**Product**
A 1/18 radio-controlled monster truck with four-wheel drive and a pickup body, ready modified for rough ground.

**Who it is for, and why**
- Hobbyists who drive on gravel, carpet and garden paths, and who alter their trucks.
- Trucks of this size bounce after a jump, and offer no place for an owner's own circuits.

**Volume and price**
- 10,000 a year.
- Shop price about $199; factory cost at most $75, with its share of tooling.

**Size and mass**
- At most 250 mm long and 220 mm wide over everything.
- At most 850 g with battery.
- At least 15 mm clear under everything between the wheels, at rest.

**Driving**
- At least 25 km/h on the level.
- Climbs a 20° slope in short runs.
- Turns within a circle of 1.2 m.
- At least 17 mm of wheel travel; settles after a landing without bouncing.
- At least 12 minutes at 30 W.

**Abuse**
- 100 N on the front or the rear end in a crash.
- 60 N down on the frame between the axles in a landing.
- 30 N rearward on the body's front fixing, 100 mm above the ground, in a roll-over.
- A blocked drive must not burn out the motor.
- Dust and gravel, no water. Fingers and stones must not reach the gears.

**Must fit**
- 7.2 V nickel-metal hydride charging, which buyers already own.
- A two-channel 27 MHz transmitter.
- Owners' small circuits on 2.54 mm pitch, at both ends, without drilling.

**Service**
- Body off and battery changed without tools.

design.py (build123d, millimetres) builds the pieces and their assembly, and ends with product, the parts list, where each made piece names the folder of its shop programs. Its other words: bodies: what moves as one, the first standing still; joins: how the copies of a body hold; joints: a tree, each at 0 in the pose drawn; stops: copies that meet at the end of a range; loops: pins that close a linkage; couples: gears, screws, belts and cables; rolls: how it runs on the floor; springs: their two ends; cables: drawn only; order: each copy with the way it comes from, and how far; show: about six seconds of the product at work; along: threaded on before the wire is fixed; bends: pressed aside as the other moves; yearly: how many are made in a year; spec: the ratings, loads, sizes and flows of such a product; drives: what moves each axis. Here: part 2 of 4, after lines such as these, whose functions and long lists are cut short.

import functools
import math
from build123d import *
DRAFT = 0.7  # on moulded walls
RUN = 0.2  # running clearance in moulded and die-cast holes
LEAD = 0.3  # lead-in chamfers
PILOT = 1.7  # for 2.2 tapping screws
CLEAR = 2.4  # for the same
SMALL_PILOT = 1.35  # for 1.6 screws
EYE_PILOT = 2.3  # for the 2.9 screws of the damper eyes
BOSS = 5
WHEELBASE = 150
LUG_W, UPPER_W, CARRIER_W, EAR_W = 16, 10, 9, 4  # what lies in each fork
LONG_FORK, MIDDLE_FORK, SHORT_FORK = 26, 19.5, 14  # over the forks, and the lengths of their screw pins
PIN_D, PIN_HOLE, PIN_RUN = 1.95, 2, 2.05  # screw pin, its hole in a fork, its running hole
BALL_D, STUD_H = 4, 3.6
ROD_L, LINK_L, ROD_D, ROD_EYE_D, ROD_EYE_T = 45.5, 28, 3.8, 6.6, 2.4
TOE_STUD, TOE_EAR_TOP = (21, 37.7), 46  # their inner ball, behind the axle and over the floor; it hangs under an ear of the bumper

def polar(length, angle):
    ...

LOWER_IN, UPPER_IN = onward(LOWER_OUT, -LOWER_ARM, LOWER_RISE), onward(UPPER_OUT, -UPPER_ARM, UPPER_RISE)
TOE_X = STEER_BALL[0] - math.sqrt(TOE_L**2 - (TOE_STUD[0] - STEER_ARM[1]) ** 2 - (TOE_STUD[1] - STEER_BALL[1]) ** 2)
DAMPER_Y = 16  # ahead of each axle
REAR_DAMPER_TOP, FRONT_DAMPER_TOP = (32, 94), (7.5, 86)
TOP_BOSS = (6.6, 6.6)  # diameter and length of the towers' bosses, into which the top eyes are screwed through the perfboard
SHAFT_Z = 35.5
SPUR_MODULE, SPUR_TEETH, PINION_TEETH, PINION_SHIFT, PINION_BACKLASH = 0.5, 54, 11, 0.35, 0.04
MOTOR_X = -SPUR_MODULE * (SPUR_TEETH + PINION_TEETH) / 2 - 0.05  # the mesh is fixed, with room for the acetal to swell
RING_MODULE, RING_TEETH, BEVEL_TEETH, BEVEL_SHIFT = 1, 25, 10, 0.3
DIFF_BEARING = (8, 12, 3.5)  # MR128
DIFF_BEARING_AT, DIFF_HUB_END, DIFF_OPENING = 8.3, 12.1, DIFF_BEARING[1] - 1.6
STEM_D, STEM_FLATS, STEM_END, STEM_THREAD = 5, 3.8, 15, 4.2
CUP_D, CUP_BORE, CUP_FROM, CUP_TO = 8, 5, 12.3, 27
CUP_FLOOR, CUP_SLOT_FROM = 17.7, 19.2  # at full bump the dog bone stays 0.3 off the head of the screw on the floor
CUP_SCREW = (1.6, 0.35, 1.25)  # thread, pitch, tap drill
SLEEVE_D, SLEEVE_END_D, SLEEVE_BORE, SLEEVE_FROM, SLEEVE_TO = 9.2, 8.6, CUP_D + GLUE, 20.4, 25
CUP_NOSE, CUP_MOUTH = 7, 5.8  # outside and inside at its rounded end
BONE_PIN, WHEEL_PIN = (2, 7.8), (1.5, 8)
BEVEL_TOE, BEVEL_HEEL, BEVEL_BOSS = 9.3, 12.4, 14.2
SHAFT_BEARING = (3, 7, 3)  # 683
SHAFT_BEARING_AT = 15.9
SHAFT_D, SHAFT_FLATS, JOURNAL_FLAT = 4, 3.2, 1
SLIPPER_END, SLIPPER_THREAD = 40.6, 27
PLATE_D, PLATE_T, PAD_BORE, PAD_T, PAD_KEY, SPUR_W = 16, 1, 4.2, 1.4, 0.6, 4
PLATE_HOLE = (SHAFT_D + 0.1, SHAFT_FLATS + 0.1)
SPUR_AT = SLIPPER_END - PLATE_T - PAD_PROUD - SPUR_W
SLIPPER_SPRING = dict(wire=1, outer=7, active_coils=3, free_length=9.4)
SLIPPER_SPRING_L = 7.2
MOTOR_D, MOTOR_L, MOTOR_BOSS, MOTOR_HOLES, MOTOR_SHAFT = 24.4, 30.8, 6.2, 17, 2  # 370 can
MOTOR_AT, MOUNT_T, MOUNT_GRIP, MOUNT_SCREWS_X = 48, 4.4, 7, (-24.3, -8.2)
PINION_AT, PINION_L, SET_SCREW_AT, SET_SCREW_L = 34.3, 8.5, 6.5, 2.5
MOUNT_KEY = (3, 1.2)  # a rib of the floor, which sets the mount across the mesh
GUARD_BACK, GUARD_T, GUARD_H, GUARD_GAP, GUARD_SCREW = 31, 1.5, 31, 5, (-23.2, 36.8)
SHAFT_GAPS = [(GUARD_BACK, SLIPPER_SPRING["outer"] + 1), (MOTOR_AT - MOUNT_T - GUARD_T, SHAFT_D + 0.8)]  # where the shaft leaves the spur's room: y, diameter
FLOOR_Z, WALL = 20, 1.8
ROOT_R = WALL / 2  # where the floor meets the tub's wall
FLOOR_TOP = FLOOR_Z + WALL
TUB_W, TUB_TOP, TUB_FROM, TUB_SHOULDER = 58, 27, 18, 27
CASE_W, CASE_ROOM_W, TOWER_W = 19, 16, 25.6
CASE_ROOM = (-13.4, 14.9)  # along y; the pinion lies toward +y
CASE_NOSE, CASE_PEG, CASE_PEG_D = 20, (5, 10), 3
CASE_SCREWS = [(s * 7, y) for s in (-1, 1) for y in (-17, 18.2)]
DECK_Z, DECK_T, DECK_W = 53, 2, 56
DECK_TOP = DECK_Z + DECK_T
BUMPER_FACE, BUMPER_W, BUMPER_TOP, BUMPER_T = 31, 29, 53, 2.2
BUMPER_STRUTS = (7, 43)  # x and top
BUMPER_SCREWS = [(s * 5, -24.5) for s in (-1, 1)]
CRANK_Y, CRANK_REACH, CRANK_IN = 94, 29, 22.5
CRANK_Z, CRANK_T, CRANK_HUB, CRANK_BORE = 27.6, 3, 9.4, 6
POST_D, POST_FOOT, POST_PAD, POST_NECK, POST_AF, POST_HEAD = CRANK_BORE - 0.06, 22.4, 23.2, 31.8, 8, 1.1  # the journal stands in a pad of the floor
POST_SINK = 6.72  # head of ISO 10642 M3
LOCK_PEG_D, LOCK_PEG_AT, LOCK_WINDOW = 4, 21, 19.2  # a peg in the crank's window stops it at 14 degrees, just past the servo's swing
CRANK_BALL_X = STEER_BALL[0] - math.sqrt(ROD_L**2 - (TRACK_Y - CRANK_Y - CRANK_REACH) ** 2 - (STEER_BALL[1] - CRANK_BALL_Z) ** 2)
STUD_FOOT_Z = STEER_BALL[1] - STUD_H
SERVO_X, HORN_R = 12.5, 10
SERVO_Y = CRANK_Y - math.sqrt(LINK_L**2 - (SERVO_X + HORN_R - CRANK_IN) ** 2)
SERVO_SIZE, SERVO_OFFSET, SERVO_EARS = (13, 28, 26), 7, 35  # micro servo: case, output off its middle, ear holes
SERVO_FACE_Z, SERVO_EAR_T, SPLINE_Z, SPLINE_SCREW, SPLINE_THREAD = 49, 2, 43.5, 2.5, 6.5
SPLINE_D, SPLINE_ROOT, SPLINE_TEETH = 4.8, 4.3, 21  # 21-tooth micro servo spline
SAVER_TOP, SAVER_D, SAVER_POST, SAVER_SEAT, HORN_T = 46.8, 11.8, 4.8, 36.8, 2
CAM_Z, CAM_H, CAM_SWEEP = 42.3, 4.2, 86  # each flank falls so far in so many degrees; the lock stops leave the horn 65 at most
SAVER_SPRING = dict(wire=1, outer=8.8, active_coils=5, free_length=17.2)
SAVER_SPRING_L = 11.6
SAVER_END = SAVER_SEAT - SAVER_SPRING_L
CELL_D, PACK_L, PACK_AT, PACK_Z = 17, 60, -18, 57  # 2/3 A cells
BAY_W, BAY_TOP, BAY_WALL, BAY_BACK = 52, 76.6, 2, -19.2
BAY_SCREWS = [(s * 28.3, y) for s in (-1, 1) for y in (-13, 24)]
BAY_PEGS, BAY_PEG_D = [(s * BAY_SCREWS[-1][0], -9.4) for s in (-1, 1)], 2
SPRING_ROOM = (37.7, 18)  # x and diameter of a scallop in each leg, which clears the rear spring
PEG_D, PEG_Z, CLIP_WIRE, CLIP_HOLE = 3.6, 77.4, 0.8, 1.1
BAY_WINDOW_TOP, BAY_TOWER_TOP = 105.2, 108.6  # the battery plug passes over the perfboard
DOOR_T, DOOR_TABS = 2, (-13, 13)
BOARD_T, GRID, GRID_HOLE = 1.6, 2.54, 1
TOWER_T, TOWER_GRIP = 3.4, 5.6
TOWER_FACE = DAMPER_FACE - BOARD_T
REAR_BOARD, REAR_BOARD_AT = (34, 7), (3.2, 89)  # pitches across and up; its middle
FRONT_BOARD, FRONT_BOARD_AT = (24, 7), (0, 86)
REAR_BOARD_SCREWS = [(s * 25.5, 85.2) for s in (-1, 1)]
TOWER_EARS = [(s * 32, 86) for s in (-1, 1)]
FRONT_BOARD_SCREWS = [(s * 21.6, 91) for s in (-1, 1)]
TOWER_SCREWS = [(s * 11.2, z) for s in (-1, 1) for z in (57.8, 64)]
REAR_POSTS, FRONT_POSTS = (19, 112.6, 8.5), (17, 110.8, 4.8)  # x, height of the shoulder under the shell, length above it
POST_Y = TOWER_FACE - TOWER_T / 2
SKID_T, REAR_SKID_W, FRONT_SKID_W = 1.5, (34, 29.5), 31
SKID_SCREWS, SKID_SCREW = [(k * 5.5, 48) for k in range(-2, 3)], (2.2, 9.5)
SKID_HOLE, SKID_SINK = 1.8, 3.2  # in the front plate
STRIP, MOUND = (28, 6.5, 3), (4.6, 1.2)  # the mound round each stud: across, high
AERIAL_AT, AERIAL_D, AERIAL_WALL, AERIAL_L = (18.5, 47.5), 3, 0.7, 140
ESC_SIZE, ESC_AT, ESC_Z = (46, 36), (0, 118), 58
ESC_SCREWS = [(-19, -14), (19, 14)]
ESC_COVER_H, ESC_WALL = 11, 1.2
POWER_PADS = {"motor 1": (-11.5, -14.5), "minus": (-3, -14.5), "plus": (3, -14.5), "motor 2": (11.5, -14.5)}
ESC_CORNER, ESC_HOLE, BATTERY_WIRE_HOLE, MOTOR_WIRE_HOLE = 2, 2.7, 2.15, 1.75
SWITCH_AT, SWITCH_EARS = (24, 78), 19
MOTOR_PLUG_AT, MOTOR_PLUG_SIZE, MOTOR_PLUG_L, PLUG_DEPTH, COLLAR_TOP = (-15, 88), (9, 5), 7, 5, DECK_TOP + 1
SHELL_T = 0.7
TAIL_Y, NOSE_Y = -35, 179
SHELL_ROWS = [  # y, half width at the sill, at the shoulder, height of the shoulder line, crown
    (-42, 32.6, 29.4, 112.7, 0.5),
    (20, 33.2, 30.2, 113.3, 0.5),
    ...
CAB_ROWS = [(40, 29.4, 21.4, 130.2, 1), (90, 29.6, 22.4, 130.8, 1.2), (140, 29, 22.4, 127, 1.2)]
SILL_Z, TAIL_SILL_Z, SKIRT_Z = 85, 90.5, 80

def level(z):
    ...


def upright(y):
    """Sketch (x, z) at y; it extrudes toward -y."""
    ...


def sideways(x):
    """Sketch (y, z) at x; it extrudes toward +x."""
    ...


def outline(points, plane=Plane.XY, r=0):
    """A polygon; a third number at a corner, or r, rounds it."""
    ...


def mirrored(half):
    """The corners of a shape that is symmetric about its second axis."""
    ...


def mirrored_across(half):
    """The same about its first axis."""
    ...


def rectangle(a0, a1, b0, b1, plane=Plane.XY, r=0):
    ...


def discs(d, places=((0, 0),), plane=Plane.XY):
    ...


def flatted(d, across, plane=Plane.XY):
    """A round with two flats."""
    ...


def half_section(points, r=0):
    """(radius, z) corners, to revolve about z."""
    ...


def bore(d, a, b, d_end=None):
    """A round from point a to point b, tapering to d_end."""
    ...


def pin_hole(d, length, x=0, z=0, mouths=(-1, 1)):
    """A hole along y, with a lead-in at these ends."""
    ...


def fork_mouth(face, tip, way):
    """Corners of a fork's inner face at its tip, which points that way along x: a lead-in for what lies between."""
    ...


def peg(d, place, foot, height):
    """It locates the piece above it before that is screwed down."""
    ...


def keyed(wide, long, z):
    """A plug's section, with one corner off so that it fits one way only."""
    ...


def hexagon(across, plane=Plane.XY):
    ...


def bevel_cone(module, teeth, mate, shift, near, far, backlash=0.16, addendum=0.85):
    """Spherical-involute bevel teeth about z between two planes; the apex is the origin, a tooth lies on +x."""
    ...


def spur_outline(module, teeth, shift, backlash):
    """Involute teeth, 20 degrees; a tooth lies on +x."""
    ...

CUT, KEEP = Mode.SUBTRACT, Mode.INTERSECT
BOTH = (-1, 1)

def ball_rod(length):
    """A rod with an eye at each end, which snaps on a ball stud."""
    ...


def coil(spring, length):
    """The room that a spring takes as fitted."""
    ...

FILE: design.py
def make_drive_cup():
    r, hole, screw, slot = CUP_D / 2, CUP_BORE / 2, CUP_SCREW[0] / 2 + 0.05, (BONE_PIN[0] + RUN) / 2
    with BuildPart() as cup:
        revolve(half_section([(screw, CUP_FROM + 0.05), (r - 0.1, CUP_FROM + 0.05), (r + 0.25, CUP_SLOT_FROM), (r + 0.2, SLEEVE_FROM), (r, SLEEVE_FROM), (r, CUP_TO - 1, 3),
                              (CUP_NOSE / 2, CUP_TO), (CUP_MOUTH / 2, CUP_TO), (hole + 0.05, CUP_TO - 1.2), (hole - 0.05, CUP_FLOOR), (screw, CUP_FLOOR)]), Axis.Z)
        extrude(flatted(STEM_D + 0.1, STEM_FLATS + 0.1, level(CUP_FROM)), amount=STEM_END - CUP_FROM, taper=0.5, mode=CUT)
        extrude(outline(mirrored([(slot, CUP_SLOT_FROM), (slot + 0.07, CUP_TO - 0.8), (slot + 0.5, CUP_TO)]), Plane.YZ), amount=CUP_D, both=True, mode=CUT)
    return cup.part


def make_cup_sleeve():
    """A barrel, bonded on behind the cup's rounded nose; it keeps the slot from spreading."""
    hole, end = SLEEVE_BORE / 2, SLEEVE_END_D / 2
    with BuildPart() as sleeve:
        with BuildSketch(Plane.XZ):
            with BuildLine():
                ThreePointArc((end, SLEEVE_FROM), (SLEEVE_D / 2, (SLEEVE_FROM + SLEEVE_TO) / 2), (end, SLEEVE_TO))
                Polyline((end, SLEEVE_TO), (hole, SLEEVE_TO), (hole, SLEEVE_FROM), (end, SLEEVE_FROM))
            make_face()
        revolve(axis=Axis.Z)
    return sleeve.part


# ---------------------------------------------------------------- centre shaft and motor

PINION_SEAT, PINION_PLAY = SHAFT_BEARING_AT - 0.05, 0.06


def make_bevel_pinion():
    """z runs from the axle toward the middle of the truck. It slides onto the shaft's flat, and the ring gear keeps it there."""
    with BuildPart() as pinion:
        add(bevel_cone(RING_MODULE, BEVEL_TEETH, RING_TEETH, BEVEL_SHIFT, BEVEL_TOE, BEVEL_HEEL))
        revolve(half_section([(0, BEVEL_HEEL), (3.9, BEVEL_HEEL), (3.6, BEVEL_BOSS), (2.4, BEVEL_BOSS), (2.35, PINION_SEAT - 0.2), (2.15, PINION_SEAT), (0, PINION_SEAT)]), Axis.Z)
        with BuildSketch(level(BEVEL_TOE)):
            Circle((SHAFT_BEARING[0] + PINION_PLAY) / 2)
            with Locations((JOURNAL_FLAT + PINION_PLAY / 2, 0)):
                Rectangle(2, 4, align=(Align.MIN, Align.CENTER), mode=CUT)
        extrude(amount=PINION_SEAT - BEVEL_TOE, mode=CUT)
    return pinion.part


SHAFT_ENDS = (BEVEL_TOE + 0.1, WHEELBASE - BEVEL_TOE - 0.1)
SHAFT_SHOULDER = SHAFT_BEARING_AT + SHAFT_BEARING[2]


def make_centre_shaft():
    """z runs forward from the rear axle. Its rear end has an M4 thread and two flats for the slipper."""
    r, journal = SHAFT_D / 2, SHAFT_BEARING[0] / 2
    end = [(0, SHAFT_ENDS[0]), (journal - 0.3, SHAFT_ENDS[0]), (journal, SHAFT_ENDS[0] + 0.3), (journal, SHAFT_SHOULDER), (r - 0.2, SHAFT_SHOULDER), (r, SHAFT_SHOULDER + 0.2)]
    with BuildPart() as shaft:
        revolve(half_section(end + [(x, WHEELBASE - z) for x, z in end[::-1]]), Axis.Z)
        for s in BOTH:
            extrude(rectangle(s * SHAFT_FLATS / 2, s * SHAFT_D, -r, r), amount=SLIPPER_END, mode=CUT)
        for z in (0, WHEELBASE - PINION_SEAT):
            extrude(rectangle(JOURNAL_FLAT, SHAFT_D, -r, r, level(z)), amount=PINION_SEAT, mode=CUT)
    return shaft.part


def make_spur_gear():
    """The pads are keyed in its hexagons, so that they slip on the steel plates, which take the heat."""
    with BuildPart() as gear:
        extrude(spur_outline(SPUR_MODULE, SPUR_TEETH, -PINION_SHIFT, 0.08), amount=SPUR_W)
        Hole(SHAFT_D / 2 + 0.06)
        for z, way in ((0, 1), (SPUR_W, -1)):
            extrude(hexagon(PLATE_D + 0.1, level(z)), amount=way * PAD_KEY, mode=CUT)
            revolve(half_section([(10.1, z), (10.3, z + way), (11.4, z + way), (11.6, z)]), Axis.Z, mode=CUT)
    return gear.part


def make_slipper_plate():
    with BuildPart() as plate:
        extrude(discs(PLATE_D), amount=PLATE_T)
        extrude(flatted(*PLATE_HOLE), amount=PLATE_T, mode=CUT)
    return plate.part


def make_slipper_pad():
    with BuildPart() as pad:
        extrude(hexagon(PLATE_D), amount=PAD_T)
        Hole(PAD_BORE / 2)
    return pad.part


def make_slipper_spring():
    return coil(SLIPPER_SPRING, SLIPPER_SPRING_L)


def make_motor_pinion():
    with BuildPart() as pinion:
        extrude(spur_outline(SPUR_MODULE, PINION_TEETH, PINION_SHIFT, PINION_BACKLASH), amount=PINION_L)
        Hole(MOTOR_SHAFT / 2 + 0.01)
        add(bore(2, (0, 0, SET_SCREW_AT), (5, 0, SET_SCREW_AT)), mode=CUT)
    return pinion.part


MOUNT_Y = MOTOR_AT - MOUNT_T / 2


def make_motor_mount():
    """It stands between chassis and deck, and has the face of a 370 motor: two screws 17 apart round the boss. That pilot and the groove in its foot fix the mesh."""
    left, right, key = MOUNT_SCREWS_X[0] - 2.6, MOUNT_SCREWS_X[1] + 2.6, MOUNT_KEY[0] / 2 + 0.03
    with BuildPart() as mount:
        extrude(rectangle(left, right, FLOOR_TOP, DECK_Z, upright(MOUNT_Y), 1), amount=MOUNT_T / 2, both=True)
        add(Pos(0, MOUNT_Y) * pin_hole(MOTOR_BOSS + 0.05, MOUNT_T, MOTOR_X, SHAFT_Z), mode=CUT)
        extrude(discs(2.7, [(MOTOR_X, SHAFT_Z + s * MOTOR_HOLES / 2) for s in BOTH], upright(MOUNT_Y)), amount=MOUNT_T, both=True, mode=CUT)
        extrude(rectangle(MOTOR_X - key, MOTOR_X + key, FLOOR_TOP, FLOOR_TOP + MOUNT_KEY[1] + 0.1, upright(MOUNT_Y)), amount=MOUNT_T, both=True, mode=CUT)
        for x, s in zip(MOUNT_SCREWS_X, (1, -1)):
            extrude(rectangle(x - s * 0.6, x + s * 2, SHAFT_Z - 5, SHAFT_Z + 7, upright(MOUNT_Y), 1), amount=MOUNT_T, both=True, mode=CUT)
            for z, way in ((FLOOR_TOP, 1), (DECK_Z, -1)):
                add(bore(PILOT, (x, MOUNT_Y, z), (x, MOUNT_Y, z + way * MOUNT_GRIP)), mode=CUT)
    return mount.part


def make_pinion_guard():
    """With floor, fence, mount and deck it shuts the gears in against fingers and gravel; it comes off with one screw from below."""
    side, end, t = WALL + ROOT_R + 0.1 - TUB_W / 2, MOTOR_AT - MOUNT_T - 0.2, GUARD_T
    wall = [(side, end), (side, GUARD_BACK + 6, 2), (side + 4.6, GUARD_BACK, 2), (-GUARD_GAP, GUARD_BACK), (-GUARD_GAP, GUARD_BACK + t), (side + 5.3, GUARD_BACK + t, 0.6),
            (side + t, GUARD_BACK + 6.5, 0.6), (side + t, end)]
    with BuildPart() as guard:
        extrude(outline(wall, level(FLOOR_TOP)), amount=GUARD_H, taper=0.55)
        extrude(discs(BOSS - 0.2, [GUARD_SCREW], level(FLOOR_TOP)), amount=MOUNT_GRIP + 1.2, taper=0.55)
        extrude(discs(PILOT + 0.08, [GUARD_SCREW], level(FLOOR_TOP)), amount=MOUNT_GRIP, taper=0.6, mode=CUT)
    return guard.part


# ---------------------------------------------------------------- steering

TRACK_STUDS, LINK_STUD = [(s * CRANK_BALL_X, CRANK_REACH) for s in BOTH], [(CRANK_IN, 0)]


def make_steering_crank():
    """The origin is on the post, at the plate's underside. The sides of its window are the lock stops."""
    top, wide, lean = STUD_FOOT_Z - CRANK_Z, CRANK_BALL_X + 2, math.tan(math.radians(LOCK_WINDOW))
    with BuildPart() as crank:
        extrude(outline([(-4.6, -4.6, 4), (CRANK_IN, -2), (CRANK_IN, 2), (6, 4.5, 2), (wide, CRANK_REACH), (CRANK_BALL_X, CRANK_REACH + 2), (-CRANK_BALL_X, CRANK_REACH + 2),
                         (-wide, CRANK_REACH), (-5.4, 1, 3)]), amount=CRANK_T, taper=DRAFT)
        extrude(outline(mirrored([(y * lean, y) for y in (8, CRANK_REACH - 2)]), r=1.5), amount=CRANK_T, mode=CUT)
        extrude(discs(BOSS, LINK_STUD), amount=top, taper=DRAFT)
        for height in (CRANK_T, -1.8):
            extrude(discs(BOSS, TRACK_STUDS), amount=height, taper=DRAFT)
        for end in (POST_PAD + 0.1, POST_NECK - 0.1):
            extrude(discs(CRANK_HUB), amount=end - CRANK_Z, taper=DRAFT)
        extrude(discs(PILOT, TRACK_STUDS + LINK_STUD), amount=top, both=True, mode=CUT)
        extrude(discs(CRANK_BORE), amount=top, both=True, mode=CUT)
    return crank.part


def make_crank_post():
    """z is the height over the floor. It is tapped M3 for a screw from below."""
    r = POST_D / 2
    with BuildPart() as post:
        revolve(half_section([(0, POST_FOOT), (r - LEAD, POST_FOOT), (r, POST_FOOT + LEAD), (r, POST_NECK), (0, POST_NECK)]), Axis.Z)
        extrude(hexagon(POST_AF, level(POST_NECK)), amount=POST_HEAD)
        add(bore(3, (0, 0, POST_FOOT), (0, 0, POST_NECK + POST_HEAD)), mode=CUT)
    return post.part


def make_servo_link():
    return ball_rod(LINK_L)


HORN_Z = STUD_FOOT_Z - HORN_T


def spline(play, z):
    with BuildSketch(level(z)) as sketch:
        Polygon(*[polar(((SPLINE_ROOT if k % 2 else SPLINE_D) + play) / 2, 180 * k / SPLINE_TEETH) for k in range(2 * SPLINE_TEETH)], align=None)
    return sketch.sketch


def saver_lobes(depth):
    """Two lobes under the hub's face, whose flanks are helices of either hand; the horn's valleys have the same flanks, and are a little deeper."""
    with BuildPart() as lobe:
        for hand, inside, outside, mode in ((1, 1.6, SAVER_D, Mode.ADD), (-1, 1.2, SAVER_D + 1, KEEP)):
            corners = [polar(inside, 90 + s * CAM_SWEEP) for s in BOTH] + [polar(outside, 90 + k * CAM_SWEEP) for k in (1, 0, -1)]
            sector = outline(corners, level(CAM_Z)).face()
            add(Solid.extrude_linear_with_rotation(sector, (0, 0, CAM_Z), (0, 0, -depth), hand * CAM_SWEEP * depth / CAM_H), mode=mode)
    with BuildPart() as lobes:
        with PolarLocations(0, 2):
            add(lobe.part)
    return lobes.part


def make_saver_hub():
    """It sits on the servo's spline, and its lobes turn the horn. From 0.1 N m on, the horn rides down a flank against its spring, which drives it home again."""
    r, post = SAVER_D / 2 - 0.2, SAVER_POST / 2
    with BuildPart() as hub:
        add(saver_lobes(CAM_H - 0.2))
        add(bore(2 * r, (0, 0, CAM_Z), (0, 0, SAVER_END), 2 * r - 0.4), mode=KEEP)
        revolve(half_section([(0, SAVER_END), (post - 0.17, SAVER_END), (post, CAM_Z), (r, CAM_Z), (r - 0.05, SAVER_TOP), (0, SAVER_TOP)]), Axis.Z)
        add(bore(SPLINE_SCREW + 0.1, (0, 0, SAVER_END), (0, 0, SPLINE_Z), SPLINE_SCREW + 0.45), mode=CUT)
        extrude(spline(0.1, SPLINE_Z), amount=SAVER_TOP - SPLINE_Z, mode=CUT)
    return hub.part


SAVER_POCKET = SAVER_SPRING["outer"] + 0.4


def make_servo_horn():
    r, hole, pocket, top = SAVER_D / 2, (SAVER_POST + RUN) / 2, SAVER_POCKET / 2, CAM_Z - 0.2
    sleeve = SAVER_SPRING["outer"] / 2 - SAVER_SPRING["wire"] - 0.05
    with BuildPart() as horn:
        revolve(half_section([(hole, top), (r - 0.1, top), (r, HORN_Z), (pocket + 0.1, HORN_Z), (pocket, SAVER_SEAT), (sleeve, SAVER_SEAT), (sleeve - 0.04, SAVER_SEAT - 3),
                              (hole, SAVER_SEAT - 3)]), Axis.Z)
        add(saver_lobes(CAM_H - 0.05), mode=CUT)
        extrude(outline(mirrored_across([(pocket + 0.3, 3.6), (HORN_R, 2.2)]), level(HORN_Z)), amount=HORN_T)
        extrude(discs(BOSS, [(HORN_R, 0)], level(HORN_Z)), amount=HORN_T)
        extrude(discs(BOSS, [(HORN_R, 0)], level(HORN_Z)), amount=-3.6, taper=DRAFT)
        extrude(discs(PILOT, [(HORN_R, 0)], level(STUD_FOOT_Z)), amount=-8, mode=CUT)
    return horn.part


def make_saver_spring():
    return coil(SAVER_SPRING, SAVER_SPRING_L)


# ---------------------------------------------------------------- chassis, gear cases and deck

AXLES = [Location(), Pos(0, WHEELBASE) * Rot(0, 0, 180)]  # each with its pinion toward +y
LUG_R = 2.6
FLOOR_SCREWS = [*[(x, MOUNT_Y) for x in MOUNT_SCREWS_X], GUARD_SCREW]


def case_outline(z, draft):
    wide, tower, lug = CASE_W / 2 - draft, TOWER_W / 2 - draft, LUG_W / 2 - draft
    (x, back), (_, front) = CASE_SCREWS[-2:]
    back, front, notch = back - BOSS / 2 + draft, front + BOSS / 2 - draft, x - BOSS / 2 + draft
    return outline(mirrored([(notch, CASE_ROOM[0] - 1.6 + draft), (notch, back, 2), (wide, back, 2), (wide, -lug), (tower, -lug), (tower, lug), (wide, lug),
                             (wide, front, 2), (notch + 0.7, front), (notch, CASE_NOSE - draft)]), level(z))


def case_room(z):
    wide, seat = CASE_ROOM_W / 2, DIFF_BEARING_AT + 0.6
    return outline(mirrored([(wide, CASE_ROOM[0], 1), (wide, -6.4), (seat, -6.4), (seat, 6.4), (wide, 6.4), (wide, CASE_ROOM[1], 1)]), level(z))


def bearing_seats():
    """What a gear case and its cover leave free for the differential's and the shaft's bearings."""
    lip = DIFF_BEARING_AT + DIFF_BEARING[2] + 0.1
    with BuildPart() as seats:
        add(bore(DIFF_BEARING[1], (-lip, 0, SHAFT_Z), (lip, 0, SHAFT_Z)))
        add(bore(DIFF_OPENING, (-TOWER_W / 2 - 0.1, 0, SHAFT_Z), (TOWER_W / 2 + 0.1, 0, SHAFT_Z)))
        add(bore(SHAFT_BEARING[1], (0, SHAFT_BEARING_AT - 0.1, SHAFT_Z), (0, SHAFT_SHOULDER + 0.1, SHAFT_Z)))
        add(bore(SHAFT_BEARING[1] - 1.4, (0, 0, SHAFT_Z), (0, CASE_NOSE + 0.1, SHAFT_Z)))
    return seats.part


def tub_outline(inset, z):
    neck, wide = CASE_W / 2 - 1 - inset * 0.4, TUB_W / 2 - inset
    rear = [(neck, TUB_FROM + inset), (wide, TUB_SHOULDER + inset * 0.5, 6)]
    return outline(mirrored(rear + [(p[0], WHEELBASE - p[1], *p[2:]) for p in rear[::-1]]), level(z))


def make_chassis():
    """A shallow tub with the lower half of a gear case at each end. All but its lugs is."""
    x, z = LOWER_IN
    with BuildPart() as case:
        loft([case_outline(FLOOR_Z, 0), case_outline(SHAFT_Z, 0.16)], ruled=True)
        for s in BOTH:  # lugs of the lower arms
            lug = outline([(s * 9, FLOOR_Z), (s * (x + LUG_R + 0.1), FLOOR_Z), (s * (x + LUG_R), z + LUG_R, 2), (s * 9, z + LUG_R)], Plane.XZ)
            with BuildPart(mode=Mode.PRIVATE) as drafted:
                extrude(lug, amount=LUG_W, both=True)
                extrude(rectangle(-20, 20, -LUG_W / 2 - 0.05, LUG_W / 2 + 0.05, level(FLOOR_Z)), amount=10, taper=0.6, mode=KEEP)
            add(drafted.part)
            add(pin_hole(PIN_RUN, LUG_W, s * x, z, [-1]), mode=CUT)
        extrude(rectangle(-CASE_W / 2 + 0.5, CASE_W / 2 - 0.5, 2.5 - BUMPER_FACE, CASE_ROOM[0], level(FLOOR_Z), 1.5), amount=WALL)
        extrude(case_room(SHAFT_Z), amount=FLOOR_TOP - SHAFT_Z, taper=0.6, mode=CUT)
        add(bearing_seats(), mode=CUT)
        with Locations(Plane(level(FLOOR_Z).origin, x_dir=(1, 0, 0), z_dir=(0, 0, -1))):
            with Locations(*[(a, -b) for a, b in BUMPER_SCREWS]):
                CounterSinkHole(CLEAR / 2, 2.2, counter_sink_angle=90)
    side, end, t = 16.8, MOTOR_AT - MOUNT_T, GUARD_T  # a fence round the free side of the spur
    fence = [(GUARD_GAP, GUARD_BACK), (side, GUARD_BACK, 2), (side, end, 2), (GUARD_GAP, end), (GUARD_GAP, end - t), (side - t, end - t, 0.6), (side - t, GUARD_BACK + t, 0.6),
             (GUARD_GAP, GUARD_BACK + t)]
    key = [(MOTOR_X + a, b) for a, b in mirrored([(MOUNT_KEY[0] / 2, end), (MOUNT_KEY[0] / 2, MOTOR_AT), (0.6, MOTOR_AT + 2)])]
    post = [(0, CRANK_Y)]
    with BuildPart() as room:
        extrude(tub_outline(WALL, TUB_TOP), amount=FLOOR_TOP - TUB_TOP, taper=DRAFT)
        fillet(room.edges().group_by(Axis.Z)[0], ROOT_R)
    with BuildPart() as foot:  # the round root of fence and sills
        extrude(rectangle(-2 * GUARD_GAP, side + 2, GUARD_BACK - 2, end + 2, level(FLOOR_TOP)), amount=-0.5)
        extrude(outline([(-GUARD_GAP - 2, *p[1:]) if p[0] == GUARD_GAP else p for p in fence], level(FLOOR_TOP)), amount=t, taper=0.55)
        fillet(foot.faces().filter_by(Axis.Z).sort_by(Axis.Z)[1].inner_wires()[0].edges(), t / 3)
        split(bisect_by=sideways(0.2 - GUARD_GAP))
    with BuildPart() as chassis:
        extrude(tub_outline(0, FLOOR_Z), amount=TUB_TOP - FLOOR_Z, taper=DRAFT)
        add(room.part, mode=CUT)
        for a0, a1, b0, b1 in ((-0.7, 0.7, end - 0.5, CRANK_Y - 5.6), (-TUB_W / 2 + 1, TUB_W / 2 - 1, CRANK_Y + 5.6, CRANK_Y + 7)):  # ribs
            extrude(rectangle(a0, a1, b0, b1, level(FLOOR_TOP)), amount=3)
        extrude(outline(fence, level(FLOOR_TOP)), amount=GUARD_H, taper=0.55)
        for (y, d), left in zip(SHAFT_GAPS, (0.1 - GUARD_GAP, -GUARD_GAP - 2)):  # sills under the shaft
            extrude(rectangle(left, GUARD_GAP + 1, y, y + t, level(FLOOR_TOP)), amount=SHAFT_Z - FLOOR_TOP, taper=0.55)
            add(bore(d, (0, y, SHAFT_Z), (0, y + t, SHAFT_Z)), mode=CUT)
        add(foot.part)
        extrude(outline(key, level(FLOOR_TOP)), amount=MOUNT_KEY[1])
        with Locations(*AXLES):
            add(case.part)
        extrude(discs(CRANK_HUB + 3.6, post, level(FLOOR_TOP)), amount=POST_PAD - FLOOR_TOP)
        extrude(discs(CRANK_BORE, post, level(POST_PAD)), amount=POST_FOOT - POST_PAD, mode=CUT)
        extrude(discs(LOCK_PEG_D, [(0, CRANK_Y + LOCK_PEG_AT)], level(FLOOR_TOP)), amount=CRANK_Z + CRANK_T - FLOOR_TOP, taper=DRAFT)

        extrude(discs(PILOT, DECK_SCREWS, level(SHAFT_Z)), amount=-7, mode=CUT)
        extrude(discs(2.4, DECK_SCREWS, level(FLOOR_Z)), amount=7, taper=DRAFT, mode=CUT)
        extrude(rectangle(-6.5, 6.5, SPUR_AT - 1.2, SPUR_AT + SPUR_W + 1.2, level(FLOOR_TOP), 1.5), amount=-0.8, mode=CUT)  # a closed well under the spur
        extrude(rectangle(MOTOR_X - 4, MOTOR_X + 4, MOTOR_AT + 6, MOTOR_AT + 26, level(FLOOR_Z), 3.5), amount=WALL, mode=CUT)  # motor vent
        with Locations(Plane(level(FLOOR_Z).origin, x_dir=(1, 0, 0), z_dir=(0, 0, -1))):
            with Locations(*[(a, -b) for a, b in FLOOR_SCREWS]):
                CounterSinkHole(CLEAR / 2, 2.2, WALL + 0.1, counter_sink_angle=90)
            with Locations((0, -CRANK_Y)):
                CounterSinkHole(1.6, POST_SINK / 2, POST_PAD - FLOOR_Z, counter_sink_angle=90)
    return chassis.part


def make_gear_cover():
    """The upper half of a gear case, with the ears of the upper arms."""
    x, z = UPPER_IN
    with BuildPart() as ears:
        for s in BOTH:
            ear = mirrored([*fork_mouth(UPPER_W / 2 + 0.05, x + 3, 1), (x + 4, MIDDLE_FORK / 2 + 0.1)])
            extrude(outline([(a, s * b) for a, b in ear], level(SHAFT_Z)), amount=DECK_Z - SHAFT_Z, taper=0.6)
        extrude(outline(mirrored([(24, SHAFT_Z), (24, z - 2.5), (x + 3, z - 2), (x + 2.8, z + 2.8, 2.4), (TOWER_W / 2 - 1, z + 4)]), Plane.XZ), amount=LUG_W, both=True, mode=KEEP)
    with BuildPart() as cover:
        loft([case_outline(SHAFT_Z, 0), case_outline(DECK_Z, 0.18)], ruled=True)
        add(ears.part)
        extrude(case_room(SHAFT_Z), amount=DECK_Z - WALL - SHAFT_Z, taper=0.6, mode=CUT)
        add(bearing_seats(), mode=CUT)
        for a, b in CASE_SCREWS:
            add(bore(CLEAR + 0.3, (a, b, SHAFT_Z), (a, b, DECK_Z), CLEAR - 0.05), mode=CUT)
        for s in BOTH:
            add(pin_hole(PIN_HOLE, MIDDLE_FORK, s * x, z, [-1]), mode=CUT)
        add(peg(CASE_PEG_D, CASE_PEG, DECK_Z, DECK_T - 0.2))
    return cover.part


DECK_SCREWS = [tuple((axle * Pos(*p)).position)[:2] for axle in AXLES for p in CASE_SCREWS]
SERVO_MID = SERVO_Y + SERVO_OFFSET
SERVO_SCREWS = [(SERVO_X, SERVO_MID + s * SERVO_EARS / 2) for s in BOTH]
SWITCH_SCREWS = [(SWITCH_AT[0], SWITCH_AT[1] + s * SWITCH_EARS / 2) for s in BOTH]
SWITCH_Z = DECK_TOP + 6
ESC_POSTS = [(ESC_AT[0] + s * x, ESC_AT[1] + y) for x, y in ESC_SCREWS for s in BOTH]
TOWER_BACK = WHEELBASE + TOWER_FACE - TOWER_T
DOOR_BACK = BAY_BACK - DOOR_T


def make_upper_deck():
    """It ties the gear cases together and carries battery, servo and radio. but for its ends."""
    wide, bay, pack_end = DECK_W / 2, BAY_W / 2, PACK_AT + PACK_L + 0.3
    plan = [(24.5, DOOR_BACK - 2.5, 1.5), (31, -17, 1), (31, -7.5, 1), (24.5, -6), (24.5, 6), (30.6, 20.5, 1), (30.6, 31, 1), (wide, 38), (wide, 137, 4),
            (15, 144), (15, WHEELBASE + TOWER_FACE, 1), (10, WHEELBASE + 8), (10, WHEELBASE + 20.5, 2)]
    with BuildPart() as deck:
        extrude(outline(mirrored(plan), level(DECK_Z)), amount=DECK_T)
        extrude(outline(mirrored([(wide + 1.4, 28.5), (wide - 0.2, 34.5), (wide - 0.2, pack_end + 1.3)]), level(DECK_TOP)), amount=9, taper=DRAFT)  # it stops the cells; its flared ends lead them in
        extrude(outline(mirrored([(bay + 2.2, 27.5), (bay + 0.1, 34.5), (bay + 0.1, pack_end + 0.1)]), level(DECK_TOP + 9)), amount=-9, taper=DRAFT, mode=CUT)
        for x in (-CELL_D, 0, CELL_D):  # rails under the cells
            extrude(rectangle(x - 0.8, x + 0.8, PACK_AT, pack_end + 0.5, level(DECK_TOP)), amount=PACK_Z - DECK_TOP)
        extrude(discs(4.6, BAY_SCREWS, level(DECK_TOP)), amount=PACK_Z - DECK_TOP)
        extrude(discs(BAY_PEG_D + 1.2, BAY_PEGS, level(DECK_TOP)), amount=PACK_Z - DECK_TOP)
        for place in BAY_PEGS:
            add(peg(BAY_PEG_D, place, PACK_Z, 2))
        for (y, d), left, way in zip(SHAFT_GAPS, (-GUARD_GAP - 2, -GUARD_GAP - 0.4), BOTH):  # aprons that shut the spur's room above the shaft
            y += way * (GUARD_T + 0.2)
            extrude(rectangle(left, GUARD_GAP + 2, y, y + GUARD_T, level(DECK_Z)), amount=SHAFT_Z - DECK_Z, taper=0.55)
            add(bore(d, (0, y, SHAFT_Z), (0, y + GUARD_T, SHAFT_Z)), mode=CUT)
        with Locations(MOTOR_PLUG_AT):  # collar of the motor's socket
            add(extrude(keyed(*(size + 3 for size in MOTOR_PLUG_SIZE), DECK_TOP), amount=COLLAR_TOP - DECK_TOP, mode=Mode.PRIVATE))
            add(extrude(keyed(*(size - 0.06 for size in MOTOR_PLUG_SIZE), DECK_Z), amount=COLLAR_TOP - DECK_Z, mode=Mode.PRIVATE), mode=CUT)
        extrude(discs(AERIAL_D + 3.4, [AERIAL_AT], level(DECK_TOP)), amount=9, taper=DRAFT)
        extrude(discs(AERIAL_D - 0.1, [AERIAL_AT], level(DECK_TOP + 9)), amount=-7, mode=CUT)
        extrude(rectangle(AERIAL_AT[0] - 4, AERIAL_AT[0] + 0.8, AERIAL_AT[1] - 0.6, AERIAL_AT[1] + 0.6, level(DECK_TOP + 9)), amount=-9, taper=DRAFT, mode=CUT)  # for the aerial wire
        extrude(discs(BOSS - 0.4, SERVO_SCREWS, level(DECK_Z)), amount=-3, taper=DRAFT)
        extrude(discs(PILOT, SERVO_SCREWS, level(DECK_TOP)), amount=-DECK_T - 3, mode=CUT)
        for places, top in ((SWITCH_SCREWS, SWITCH_Z), (ESC_POSTS, ESC_Z)):
            extrude(discs(BOSS - 0.4, places, level(DECK_TOP)), amount=top - DECK_TOP, taper=DRAFT)
            extrude(discs(PILOT, places, level(DECK_Z)), amount=top - DECK_Z, mode=CUT)
        for s in BOTH:  # posts of the front tower
            x = s * TOWER_SCREWS[-1][0]
            extrude(rectangle(x - 2.2, x + 2.2, TOWER_BACK - 7, TOWER_BACK + 0.05, level(DECK_TOP)), amount=TOWER_SCREWS[-1][1] + 2.6 - DECK_TOP, taper=0.6)
        for x, z in TOWER_SCREWS:
            add(bore(PILOT, (x, TOWER_BACK - TOWER_GRIP, z), (x, TOWER_BACK + 1, z)), mode=CUT)
        hump = WHEELBASE + TOWER_FACE + 0.2
        extrude(rectangle(-8.4, 8.4, hump, hump + 8, level(DECK_TOP), 1), amount=5, taper=3)
        extrude(rectangle(-6.6, 6.6, hump + WALL, hump + 8 - WALL, level(DECK_Z), 0.6), amount=5.2, taper=3, mode=CUT)
        extrude(discs(CLEAR, DECK_SCREWS + BAY_SCREWS + [(x, MOUNT_Y) for x in MOUNT_SCREWS_X], level(DECK_Z)), amount=PACK_Z - DECK_Z, mode=CUT)
        with BuildSketch(level(DECK_Z)):
            with Locations((SERVO_X, SERVO_MID)):
                Rectangle(SERVO_SIZE[0] + 0.4, SERVO_SIZE[1] + 0.4)
            with Locations(CASE_PEG):
                Circle(CASE_PEG_D / 2 + 0.05)
            with Locations((-CASE_PEG[0], WHEELBASE - CASE_PEG[1])):
                SlotCenterToCenter(0.6, CASE_PEG_D + 0.1, rotation=90)
            with Locations(*[(x, BAY_BACK - DOOR_T / 2) for x in DOOR_TABS]):
                Rectangle(6.4, DOOR_T + 0.4)
        extrude(amount=DECK_T, mode=CUT)
    return deck.part


# ---------------------------------------------------------------- battery bay and towers

def post_hole_z(shoulder):
    return shoulder + SHELL_T + 0.7


def body_post(x, shoulder, length, foot):
    with BuildPart() as post:
        with Locations((x, POST_Y, 0)):
            with BuildPart(mode=Mode.PRIVATE) as turned:
                revolve(half_section([(0, foot), (2, foot), (2, shoulder - 2), (3, shoulder - 1), (3, shoulder), (PEG_D / 2, shoulder), (PEG_D / 2, shoulder + length, 1.4), (0, shoulder + length)]), Axis.Z)
            add(turned.part)
        add(bore(CLIP_HOLE, (x, POST_Y - 3, post_hole_z(shoulder)), (x, POST_Y + 3, post_hole_z(shoulder))), mode=CUT)
    return post.part

def top_bosses(top):
    """The dampers push on these, and not on the perfboard, which is clamped between them and the eyes' bushes."""
    d, length = TOP_BOSS
    places = [(s * top[0], top[1]) for s in BOTH]
    with BuildPart() as bosses:
        for end in (TOWER_FACE, TOWER_FACE - length):
            extrude(discs(d, places, upright(POST_Y)), amount=POST_Y - end, taper=DRAFT)
    return bosses.part, [bore(EYE_PILOT, (x, TOWER_FACE - length, z), (x, TOWER_FACE, z)) for x, z in places]


CLIP_Y = DOOR_BACK - CLIP_WIRE / 2 - 0.1


def bay_room():
    wide = BAY_W / 2
    return extrude(outline(mirrored([(wide + 0.02, PACK_Z - 2), (wide - 0.2, BAY_TOP - BAY_WALL, 1)]), Plane.XZ), amount=60, both=True)


def spring_rooms():
    x, d = SPRING_ROOM
    return [bore(d + 0.2, (s * x, DAMPER_Y, PACK_Z - 1), (s * x, DAMPER_Y, PACK_Z + 7), d) for s in BOTH]


def make_battery_bay():
    """A hood over the cells, with the rear tower and its body posts."""
    inner, foot, room = BAY_W / 2, BAY_SCREWS[-1][0] + 2.1, bay_room()
    hood = [(inner, PACK_Z), (foot, PACK_Z), (foot, PACK_Z + 5), (inner + BAY_WALL, PACK_Z + 7), (inner + BAY_WALL, BAY_TOP, 1.5)]
    tower = mirrored([(inner, PACK_Z), (31.6, PACK_Z), (31.6, 87, 2), (30, 90), (30, 97, 3), (23, BAY_TOWER_TOP, 2)])
    bosses, pilots = top_bosses(REAR_DAMPER_TOP)
    with BuildPart() as bay:
        extrude(outline(mirrored(hood), upright(POST_Y)), amount=POST_Y - BAY_BACK, taper=0.55)
        extrude(outline(tower, upright(POST_Y)), amount=TOWER_T / 2, both=True)
        extrude(discs(BOSS, TOWER_EARS, upright(POST_Y)), amount=TOWER_T / 2, both=True)
        extrude(outline(mirrored([(inner + 0.4, BAY_TOP), (23.2, 80), (22.6, 88), (26.4, 91), (26.4, 96), (20.6, BAY_WINDOW_TOP)]), upright(POST_Y), 1), amount=TOWER_T, both=True, mode=CUT)
        for s in BOTH:
            extrude(rectangle(s * (inner - 0.1), s * (foot + 0.1), PACK_Z - 0.2, PACK_Z + 5.6, upright(POST_Y), 0.5), amount=POST_Y - BAY_SCREWS[-1][1] - 3, taper=0.55)
            add(body_post(s * REAR_POSTS[0], *REAR_POSTS[1:], BAY_WINDOW_TOP + 0.8))
        add(bosses)
        add([room, *spring_rooms(), *pilots], mode=CUT)
        split(bisect_by=level(PACK_Z))
        for x, y in DECK_SCREWS[0:4:2]:  # a driver reaches the deck's rear screws through these notches
            notch = [(x + a, b, *r) for a, b, *r in mirrored([(2.6, BAY_BACK - 1), (2.5, y + 2.5, 2.3)])]
            extrude(outline(notch, level(BAY_TOP + 1)), amount=-BAY_WALL - 2, mode=CUT)
        extrude(outline(mirrored([(2.2, BAY_TOP - 0.5), (1.8, PEG_Z + 2.2, 1.5)]), upright(POST_Y)), amount=POST_Y - BAY_BACK, taper=0.55)
        add(bore(PEG_D, (0, BAY_BACK + 1, PEG_Z), (0, DOOR_BACK - 3.4, PEG_Z), PEG_D - 0.2))
        add(bore(CLIP_HOLE, (-3, CLIP_Y, PEG_Z), (3, CLIP_Y, PEG_Z)), mode=CUT)
        extrude(discs(PILOT, BAY_SCREWS, level(PACK_Z)), amount=6, mode=CUT)
        extrude(discs(BAY_PEG_D + 0.15, BAY_PEGS, level(PACK_Z)), amount=2.5, mode=CUT)
        extrude(discs(CLEAR, REAR_BOARD_SCREWS, upright(POST_Y)), amount=TOWER_T, both=True, mode=CUT)
        extrude(discs(PILOT, TOWER_EARS, upright(POST_Y)), amount=TOWER_T, both=True, mode=CUT)
    return bay.part


def make_battery_door():
    """Its tabs stand in the deck; the peg of the bay passes through its top. The leads leave by the left window."""
    left, right, top = -25, 25, BAY_TOP - 0.6
    edge = [(left, DECK_TOP + 0.1), (right, DECK_TOP + 0.1), (right, top, 1), (5, top), (3, PEG_Z + 3.4, 1.5), (-3, PEG_Z + 3.4, 1.5), (-5, top), (-10.6, top), (-11.6, 70), (-6, 69.4),
            (-6.6, 59.6), (-21.8, 58.8, 1), (-22.6, 64), (left, 68)]
    with BuildPart() as door:
        extrude(outline(edge, upright(BAY_BACK)), amount=DOOR_T)
        for x in DOOR_TABS:
            extrude(rectangle(x - 3, x + 3, DECK_Z - 0.4, DECK_TOP + 1, upright(DOOR_BACK)), amount=-1.2)
        for a0, a1, b0, b1 in ((right - 2, right - 0.2, DECK_TOP + 0.6, top - 0.4), (left + 0.2, right - 0.2, DECK_TOP + 0.6, DECK_TOP + 2.4), (-10.4, right - 0.2, 70.6, 72.2)):  # stiffening beads
            extrude(rectangle(a0, a1, b0, b1, upright(DOOR_BACK)), amount=0.9)
        for window in ([(8.6, 68.4), (19.6, 69), (8, 60)], [(10.6, 58.8), (21, 67), (21, 58.8)]):
            extrude(outline(window, upright(BAY_BACK), 0.7), amount=DOOR_T, mode=CUT)
        extrude(rectangle(-PEG_D / 2 - 0.1, PEG_D / 2 + 0.1, PEG_Z - PEG_D / 2 - 0.5, PEG_Z + PEG_D / 2 + 0.5, upright(BAY_BACK), PEG_D / 2), amount=DOOR_T, mode=CUT)
    return door.part


def make_front_tower():
    """y runs from the front axle."""
    plane, bar = upright(POST_Y), FRONT_DAMPER_TOP[1]
    bosses, pilots = top_bosses(FRONT_DAMPER_TOP)
    edge = mirrored([(15, DECK_TOP), (15, 66, 3), (26.4, 87, 2), (26.4, 94, 2), (20, 102, 2)])
    windows = [mirrored([(7.6, 61.6), (0, 68.6)]), mirrored([(0, 72.4), (14.4, bar - 3.5)]), mirrored([(19.4, bar + 3.5), (19.4, 93), (16, 98.4)])]
    windows += [[(s * 3.6, 70.4), (s * 10, 66.6), (s * 16, 78.4)] for s in BOTH]
    with BuildPart() as tower:
        extrude(outline(edge, plane), amount=TOWER_T / 2, both=True)
        for window in windows:
            extrude(outline(window, plane, 1.2), amount=TOWER_T, both=True, mode=CUT)
        for s in BOTH:
            add(body_post(s * FRONT_POSTS[0], *FRONT_POSTS[1:], 100))
        add(bosses)
        add(pilots, mode=CUT)
        extrude(discs(CLEAR, TOWER_SCREWS + FRONT_BOARD_SCREWS, plane), amount=TOWER_T, both=True, mode=CUT)
    return tower.part


def board_holes(count, middle, mounts):
    """The perfboard's grid, less the corners and the holes under the mounts. The edges run through the outer rows, which leaves them scalloped."""
    grid = [(middle[0] + (i - count[0] / 2) * GRID, middle[1] + (j - count[1] / 2) * GRID) for j in range(count[1] + 1) for i in range(count[0] + 1) if i % count[0] or j % count[1]]
    return [p for p in grid if all(math.dist(p, q) > 1.3 * d for q, d in mounts)]


def board_mounts(top, screws):
    return [((s * top[0], top[1]), 3.1) for s in BOTH] + [(p, 2.1) for p in screws]


REAR_MOUNTS, FRONT_MOUNTS = board_mounts(REAR_DAMPER_TOP, REAR_BOARD_SCREWS), board_mounts(FRONT_DAMPER_TOP, FRONT_BOARD_SCREWS)


def board_blank(count, middle):
    with BuildPart() as blank:
        with BuildSketch():
            with Locations(middle):
                RectangleRounded(count[0] * GRID, count[1] * GRID, 1.8)
        extrude(amount=BOARD_T)
    return blank.part


def perfboard(count, middle, mounts):
    with BuildPart() as board:
        add(board_blank(count, middle))
        extrude(discs(GRID_HOLE, board_holes(count, middle, mounts)), amount=BOARD_T, mode=CUT)
        for place, d in mounts:
            extrude(discs(d, [place]), amount=BOARD_T, mode=CUT)
    return board.part


def make_rear_damper_mount():
    return perfboard(REAR_BOARD, REAR_BOARD_AT, REAR_MOUNTS)


def make_front_damper_mount():
    return perfboard(FRONT_BOARD, FRONT_BOARD_AT, FRONT_MOUNTS)


def make_aerial_tube():
    with BuildPart() as tube:
        extrude(discs(AERIAL_D), amount=AERIAL_L)
        Hole(AERIAL_D / 2 - AERIAL_WALL)
    return tube.part


# ---------------------------------------------------------------- bumpers and white plates

TOE_POSTS = [(s * TOE_X, -TOE_STUD[0]) for s in BOTH]
TOE_EAR_Z, SHELF_END, CASE_END = TOE_STUD[1] + STUD_H, -17.5, CASE_SCREWS[0][1] - BOSS / 2 - 0.1
BUMPER_GATE = (12, -24, FLOOR_TOP)  # beside the chassis


def bumper_shelf(boss_top):
    """Its tongue lies in the notch of the gear case, and two struts pass a knock on to the case's end."""
    wide, back = BUMPER_W / 2, BUMPER_T - BUMPER_FACE
    tongue, tip = CASE_SCREWS[-1][0] - BOSS / 2 - 0.05, CASE_ROOM[0] - 2.2
    plan = [(wide, 1 - BUMPER_FACE), (wide + 0.6, SHELF_END), (CASE_W / 2 + 0.3, SHELF_END), (CASE_W / 2 + 0.3, CASE_END),
            (tongue, CASE_END), (tongue, tip - 0.8), (tongue - 0.8, tip)]
    with BuildPart() as wall:
        extrude(rectangle(-wide - 0.2, wide + 0.2, -BUMPER_FACE - 1, back + 0.25, level(FLOOR_TOP)), amount=BUMPER_TOP - FLOOR_TOP, taper=0.55)
        extrude(outline([(0, FLOOR_TOP), (0.6 - BUMPER_FACE, FLOOR_TOP), (-BUMPER_FACE, FLOOR_TOP + 1.4), (-BUMPER_FACE, BUMPER_TOP - 0.9), (0.7 - BUMPER_FACE, BUMPER_TOP), (0, BUMPER_TOP)], Plane.YZ),
                amount=BUMPER_W, both=True, mode=KEEP)
    with BuildPart() as shelf:
        extrude(outline(mirrored(plan), level(FLOOR_TOP)), amount=WALL, taper=DRAFT)
        add(wall.part)
        extrude(discs(BOSS - 0.2, BUMPER_SCREWS, level(FLOOR_TOP)), amount=boss_top - FLOOR_TOP, taper=0.55)
        for x, y in BUMPER_SCREWS:
            extrude(rectangle(x - 0.9, x + 0.9, back, y - 1.5, level(FLOOR_TOP)), amount=boss_top - 1 - FLOOR_TOP, taper=0.55)
        for s in BOTH:
            x, top = s * BUMPER_STRUTS[0], BUMPER_STRUTS[1]
            extrude(rectangle(x - 0.9, x + 0.9, back - 0.5, CASE_END, level(FLOOR_TOP)), amount=top - FLOOR_TOP, taper=0.55)
        extrude(discs(PILOT + 0.08, BUMPER_SCREWS, level(FLOOR_TOP)), amount=8, taper=0.6, mode=CUT)
    return shelf.part


def make_rear_bumper():
    """The toe links hang under its two ears, each on a hollow pillar beside a strut. All but the ears is."""
    wide, back, (x, y), (strut, top) = BUMPER_W / 2, BUMPER_T - BUMPER_FACE, TOE_POSTS[1], BUMPER_STRUTS
    with BuildPart() as room:
        extrude(rectangle(strut + 1, wide - WALL + 0.1, back + 0.35, CASE_END - WALL, level(FLOOR_TOP + WALL + 0.1), 1.4), amount=TOE_EAR_TOP - FLOOR_TOP, taper=-0.55)
        fillet(room.edges().group_by(Axis.Z)[0], ROOT_R)
    with BuildPart() as ear:
        extrude(outline([(strut, back - 0.5), (wide + 0.3, back - 0.5), (wide + 0.4, CASE_END + 0.2), (CASE_W / 2 + 0.4, CASE_END + 0.2), (CASE_W / 2, CASE_END - 0.1), (strut, CASE_END - 0.1)],
                        level(FLOOR_TOP)), amount=TOE_EAR_TOP - FLOOR_TOP, taper=0.55)
        extrude(outline([(0, top - 0.2), (wide - WALL - 1, top - 0.2, 1), (wide - WALL + 0.5, TOE_EAR_TOP + 1), (0, TOE_EAR_TOP + 1)], Plane.XZ), amount=BUMPER_FACE, mode=CUT)
        add(room.part, mode=CUT)
        extrude(discs(BOSS + 0.4, [(x, y)], level(TOE_EAR_Z)), amount=TOE_EAR_TOP - TOE_EAR_Z, taper=DRAFT)
        extrude(rectangle(wide - 0.5, x, y - 1.2, y + 1.2, level(TOE_EAR_Z)), amount=TOE_EAR_TOP - TOE_EAR_Z, taper=DRAFT)
        extrude(outline([(wide - 0.5, back + 0.5), (x, y - 2), (x, y), (wide - 0.5, y)], level(TOE_EAR_TOP - WALL)), amount=WALL)
        extrude(discs(PILOT, [(x, y)], level(TOE_EAR_Z)), amount=TOE_EAR_TOP - TOE_EAR_Z, mode=CUT)
        mirror(about=Plane.YZ)
    with BuildPart() as bumper:
        add(bumper_shelf(FLOOR_TOP + 8))
        add(ear.part)
        extrude(discs(CLEAR, SKID_SCREWS, upright(back + 0.3)), amount=BUMPER_T + 1, mode=CUT)
    return bumper.part


def make_front_bumper():
    with BuildPart() as bumper:
        add(bumper_shelf(SKID_TOP))
        extrude(discs(SMALL_PILOT, BUMPER_SCREWS, level(SKID_TOP)), amount=-6, mode=CUT)
    return bumper.part


SKID_R, SKID_TOP = 1.5, BUMPER_TOP + 0.8  # inside radius of the front plate's bend; underside of its lip
REAR_SKID = dict(top=55.3, corner=3.5, knee=23, radius=3, angle=55, tail=3.5)
FRONT_SKID = dict(lip=8, knee=24)


def rear_skid_section():
    """(y, z): the face down to the knee, and a bend under."""
    knee, radius = REAR_SKID["knee"], REAR_SKID["radius"]
    with BuildSketch(Plane.YZ) as sketch:
        with BuildLine():
            ends = []
            for t in (0, SKID_T):
                face = Line((-BUMPER_FACE - t, REAR_SKID["top"] + 1), (-BUMPER_FACE - t, knee))
                bend = CenterArc((radius - BUMPER_FACE, knee), radius + t, 180, REAR_SKID["angle"])
                tail = Line(bend @ 1, bend @ 1 + (bend % 1) * REAR_SKID["tail"])
                ends.append((face @ 0, tail @ 1))
            for a, b in zip(*ends):
                Line(a, b)
        make_face()
    return sketch.sketch


def front_skid_section():
    """(y, z): a lip over the bumper, and the face."""
    y, z = SKID_R - BUMPER_FACE, SKID_TOP - SKID_R
    with BuildSketch(Plane.YZ) as sketch:
        with BuildLine():
            ends = []
            for t in (0, SKID_T):
                lip = Line((y + FRONT_SKID["lip"], SKID_TOP + t), (y, SKID_TOP + t))
                CenterArc((y, z), SKID_R + t, 90, 90)
                face = Line((-BUMPER_FACE - t, z), (-BUMPER_FACE - t, FRONT_SKID["knee"]))
                ends.append((lip @ 0, face @ 1))
            for a, b in zip(*ends):
                Line(a, b)
        make_face()
    return sketch.sketch


def make_rear_plate():
    wide, narrow = REAR_SKID_W[0] / 2, REAR_SKID_W[1] / 2
    edge = mirrored([(narrow, 10), (narrow, REAR_SKID["knee"]), (wide, SKID_SCREWS[0][1]), (wide, REAR_SKID["top"], REAR_SKID["corner"])])
    with BuildPart() as plate:
        extrude(rear_skid_section(), amount=wide + 1, both=True)
        extrude(outline(edge, Plane.XZ), amount=40, both=True, mode=KEEP)
        extrude(discs(CLEAR, SKID_SCREWS, upright(-BUMPER_FACE)), amount=SKID_T, mode=CUT)
    return plate.part


def make_front_plate():
    with BuildPart() as plate:
        extrude(front_skid_section(), amount=FRONT_SKID_W / 2, both=True)
        with Locations(*[(*p, SKID_TOP + SKID_T) for p in BUMPER_SCREWS]):
            CounterSinkHole(SKID_HOLE / 2, SKID_SINK / 2, SKID_T, counter_sink_angle=90)
    return plate.part


def make_plate_strip():
    """The nut of the rear plate's five screws, whose round ends stand out of its mounds."""
    long, wide, thick = STRIP
    across, high = MOUND
    radius, places = (across**2 / 4 + high**2) / (2 * high), [(x, 0) for x, _ in SKID_SCREWS]
    with BuildPart() as strip:
        with BuildSketch():
            RectangleRounded(long, wide, 3)
        extrude(amount=thick, taper=2)
        fillet(strip.edges().group_by(Axis.Z)[-1], 0.6)
        with Locations(*[(*p, thick + high - radius) for p in places]):
            Sphere(radius, arc_size1=10, align=None)
        extrude(discs(PILOT, places), amount=thick + high, mode=CUT)
    return strip.part


# ---------------------------------------------------------------- speed controller

def make_controller_board():
    with BuildPart() as board:
        with BuildSketch():
            RectangleRounded(*ESC_SIZE, ESC_CORNER)
            with Locations(*ESC_SCREWS):
                Circle(ESC_HOLE / 2, mode=CUT)
            for name, place in POWER_PADS.items():
                with Locations(place):
                    Circle((MOTOR_WIRE_HOLE if "motor" in name else BATTERY_WIRE_HOLE) / 2, mode=CUT)
        extrude(amount=BOARD_T)
    return board.part


def cover_notch():
    return extrude(outline([(-14.6, 0), (20.6, 0), (19.9, 9.6, 2), (-13.9, 9.6, 2)], upright(1.5 - ESC_SIZE[1] / 2)), amount=5)


def make_controller_cover():
    """It stands on the board by its two screw pillars; the leads leave by the notch at the rear."""
    wide, long, top, t = ESC_SIZE[0] / 2 + 0.5, ESC_SIZE[1] / 2 + 0.5, BOARD_T + ESC_COVER_H, ESC_WALL
    notch = cover_notch()
    with BuildPart() as room:
        extrude(rectangle(-wide, wide, -long, long, r=1.8), amount=top, taper=1)
        fillet(room.edges().group_by(Axis.Z)[-1], t / 2)
    with BuildPart() as cover:
        extrude(rectangle(-wide - t, wide + t, -long - t, long + t, r=3), amount=top + t, taper=1)
        fillet(cover.edges().group_by(Axis.Z)[-1], 1.5 * t)
        add([room.part, notch], mode=CUT)
        extrude(discs(7, ESC_SCREWS, level(top)), amount=BOARD_T - top, taper=2)
        extrude(discs(5, ESC_SCREWS, level(top + t)), amount=BOARD_T + 0.3 - top, taper=1.5, mode=CUT)
        extrude(discs(CLEAR, ESC_SCREWS), amount=top, mode=CUT)
        with BuildSketch(level(top)):
            with GridLocations(4.4, 0, 7, 1):
                SlotOverall(20, 2, rotation=90)
        extrude(amount=t, mode=CUT)
    return cover.part


# ---------------------------------------------------------------- shell

def shell_section(y, sill, shoulder, height, crown, foot, radius, t):
    """An upright section with leaning sides, round shoulders and a crowned top, t inside the skin."""
    lean = math.hypot(1, (sill - shoulder) / (height - foot))
    sill, shoulder, height = sill - t * lean, shoulder - t * lean + t * (sill - shoulder) / (height - foot), height - t
    with BuildSketch(upright(y)) as sketch:
        with BuildLine():
            Polyline((-shoulder, height), (-sill, foot), (sill, foot), (shoulder, height))
            ThreePointArc((shoulder, height), (0, height + crown), (-shoulder, height))
        make_face()
        fillet(sketch.vertices().group_by(Axis.Y)[-1], radius - t)
    return sketch.sketch


def bowed(y_at_sill, lean, bow, t, way):
    """What lies beyond an end face of the shell: it is bowed in plan, and leans back by so many mm in each of height."""
    y = y_at_sill - way * t * math.hypot(1, lean)
    with BuildPart() as beyond:
        with BuildSketch(level(SKIRT_Z - 10)):
            with BuildLine():
                face = y + way * lean * (SILL_Z - SKIRT_Z + 10)
                ThreePointArc((-45, face - way * bow), (0, face), (45, face - way * bow))
                Polyline((45, face - way * bow), (45, face + way * 150), (-45, face + way * 150), (-45, face - way * bow))
            make_face()
        extrude(amount=70 * math.hypot(1, lean), dir=(0, -way * lean, 1))
    return beyond.part


def shell_block(rows, foot, radius, back, front, edge, t):
    """A loft through rows, with its ends cut to a slope and rounded."""
    with BuildPart() as block:
        loft([shell_section(*row, foot, radius, t) for row in rows])
        for end, way in ((back, -1), (front, 1)):
            add(bowed(*end, t, way), mode=CUT)
        ends = [f for f in block.faces() if abs(f.normal_at().Y) > 0.5]
        fillet([e for f in ends for e in f.edges() if e.bounding_box().max.Z > foot + 1], edge - t)
    return block.part


FLARES = [(4, 35.8, 107.5), (WHEELBASE - 2, 32.8, 105)]  # middle, half width, top
ARCHES = [(5, 100), (WHEELBASE - 3, 98)]  # middle, top
CAB = (CAB_ROWS, 110, 4.5, (43, 0.24, 4), (147, 1.12, 16), 2.6)
WINDOW_SILL = 117.6
WINDOWS = [mirrored([(19.6, 99.6), (24, 108), (0, 116)]), mirrored([(21, 46), (19, 53.4)])]  # in plan: windscreen, rear window
WINDOWS += [[(s * 23.6, y0), (s * 32, y0 - 2), (s * 32, y2), (s * 23.9, y1)] for s in BOTH for y0, y1, y2 in ((59, 73, 73), (77.5, 92, 112))]
LAMPS = [(TAIL_Y, [(s * 24.4, 90), (s * 28.6, 90), (s * 28, 108.4), (s * 24.6, 108.4)]) for s in BOTH]
LAMPS += [(NOSE_Y - 4, [(s * 15.4, 90), (s * 24, 90), (s * 23.4, 100.4), (s * 13.4, 100.4)]) for s in BOTH]
GRILLE = [(NOSE_Y - 2, mirrored([(16.6, 90), (12.6, 100.8)]))]
NOSE_NOTCH = mirrored([(18, SILL_Z - 0.3), (15, SILL_Z + 2.7)])
SHELL_HOLES = [(s * x, y + POST_Y) for y, (x, _, _) in ((0, REAR_POSTS), (WHEELBASE, FRONT_POSTS)) for s in BOTH] + [AERIAL_AT]
SHELL_HOLE_D = 4.5
BED = (26, TAIL_Y + 7, 42, REAR_POSTS[1] + SHELL_T)  # half width, from, to, floor
BED_RAIL, RAIL_TOP = mirrored([(31.2, TAIL_Y + 2.4, 5), (31.8, 55, 5)]), 114.9
NOSE_BUMPER, NOSE_BUMPER_TOP, NOSE_DIP = mirrored([(32.4, NOSE_Y - 18, 2), (31.2, NOSE_Y - 1.5, 6), (14, NOSE_Y + 2.4, 20)]), 95, (15, 18.5, 1.8)  # the dip: half widths, depth


def pad(corners, top, edge, t, taper=4):
    """A drafted block that stands on the skirt line, with its top edge rounded."""
    with BuildPart() as block:
        with BuildSketch(level(SKIRT_Z)):
            add(outline(corners))
            if t:
                offset(amount=-t)
        extrude(amount=top - t - SKIRT_Z, taper=taper)
        fillet(block.edges().group_by(Axis.Z)[-1], edge - t)
    return block.part


def nose_bumper(t):
    """Its top edge dips under the grille."""
    low, high, deep = NOSE_DIP
    top = NOSE_BUMPER_TOP - t
    with BuildPart() as bumper:
        add(pad(NOSE_BUMPER, NOSE_BUMPER_TOP, 1.6, t))
        extrude(outline(mirrored([(2 * low - high + t / 4, top - 2 * deep), (high + t / 4, top), (high + t / 4, top + 1)]), upright(NOSE_Y)), amount=20, both=True, mode=CUT)
        add(pad(NOSE_BUMPER, NOSE_BUMPER_TOP - deep, 1.6, t))
    return bumper.part


def lower_body(t):
    return shell_block(SHELL_ROWS, SKIRT_Z, 4.5, (TAIL_Y, 0.07, 1.5), (NOSE_Y, 0.14, 11), 3, t)
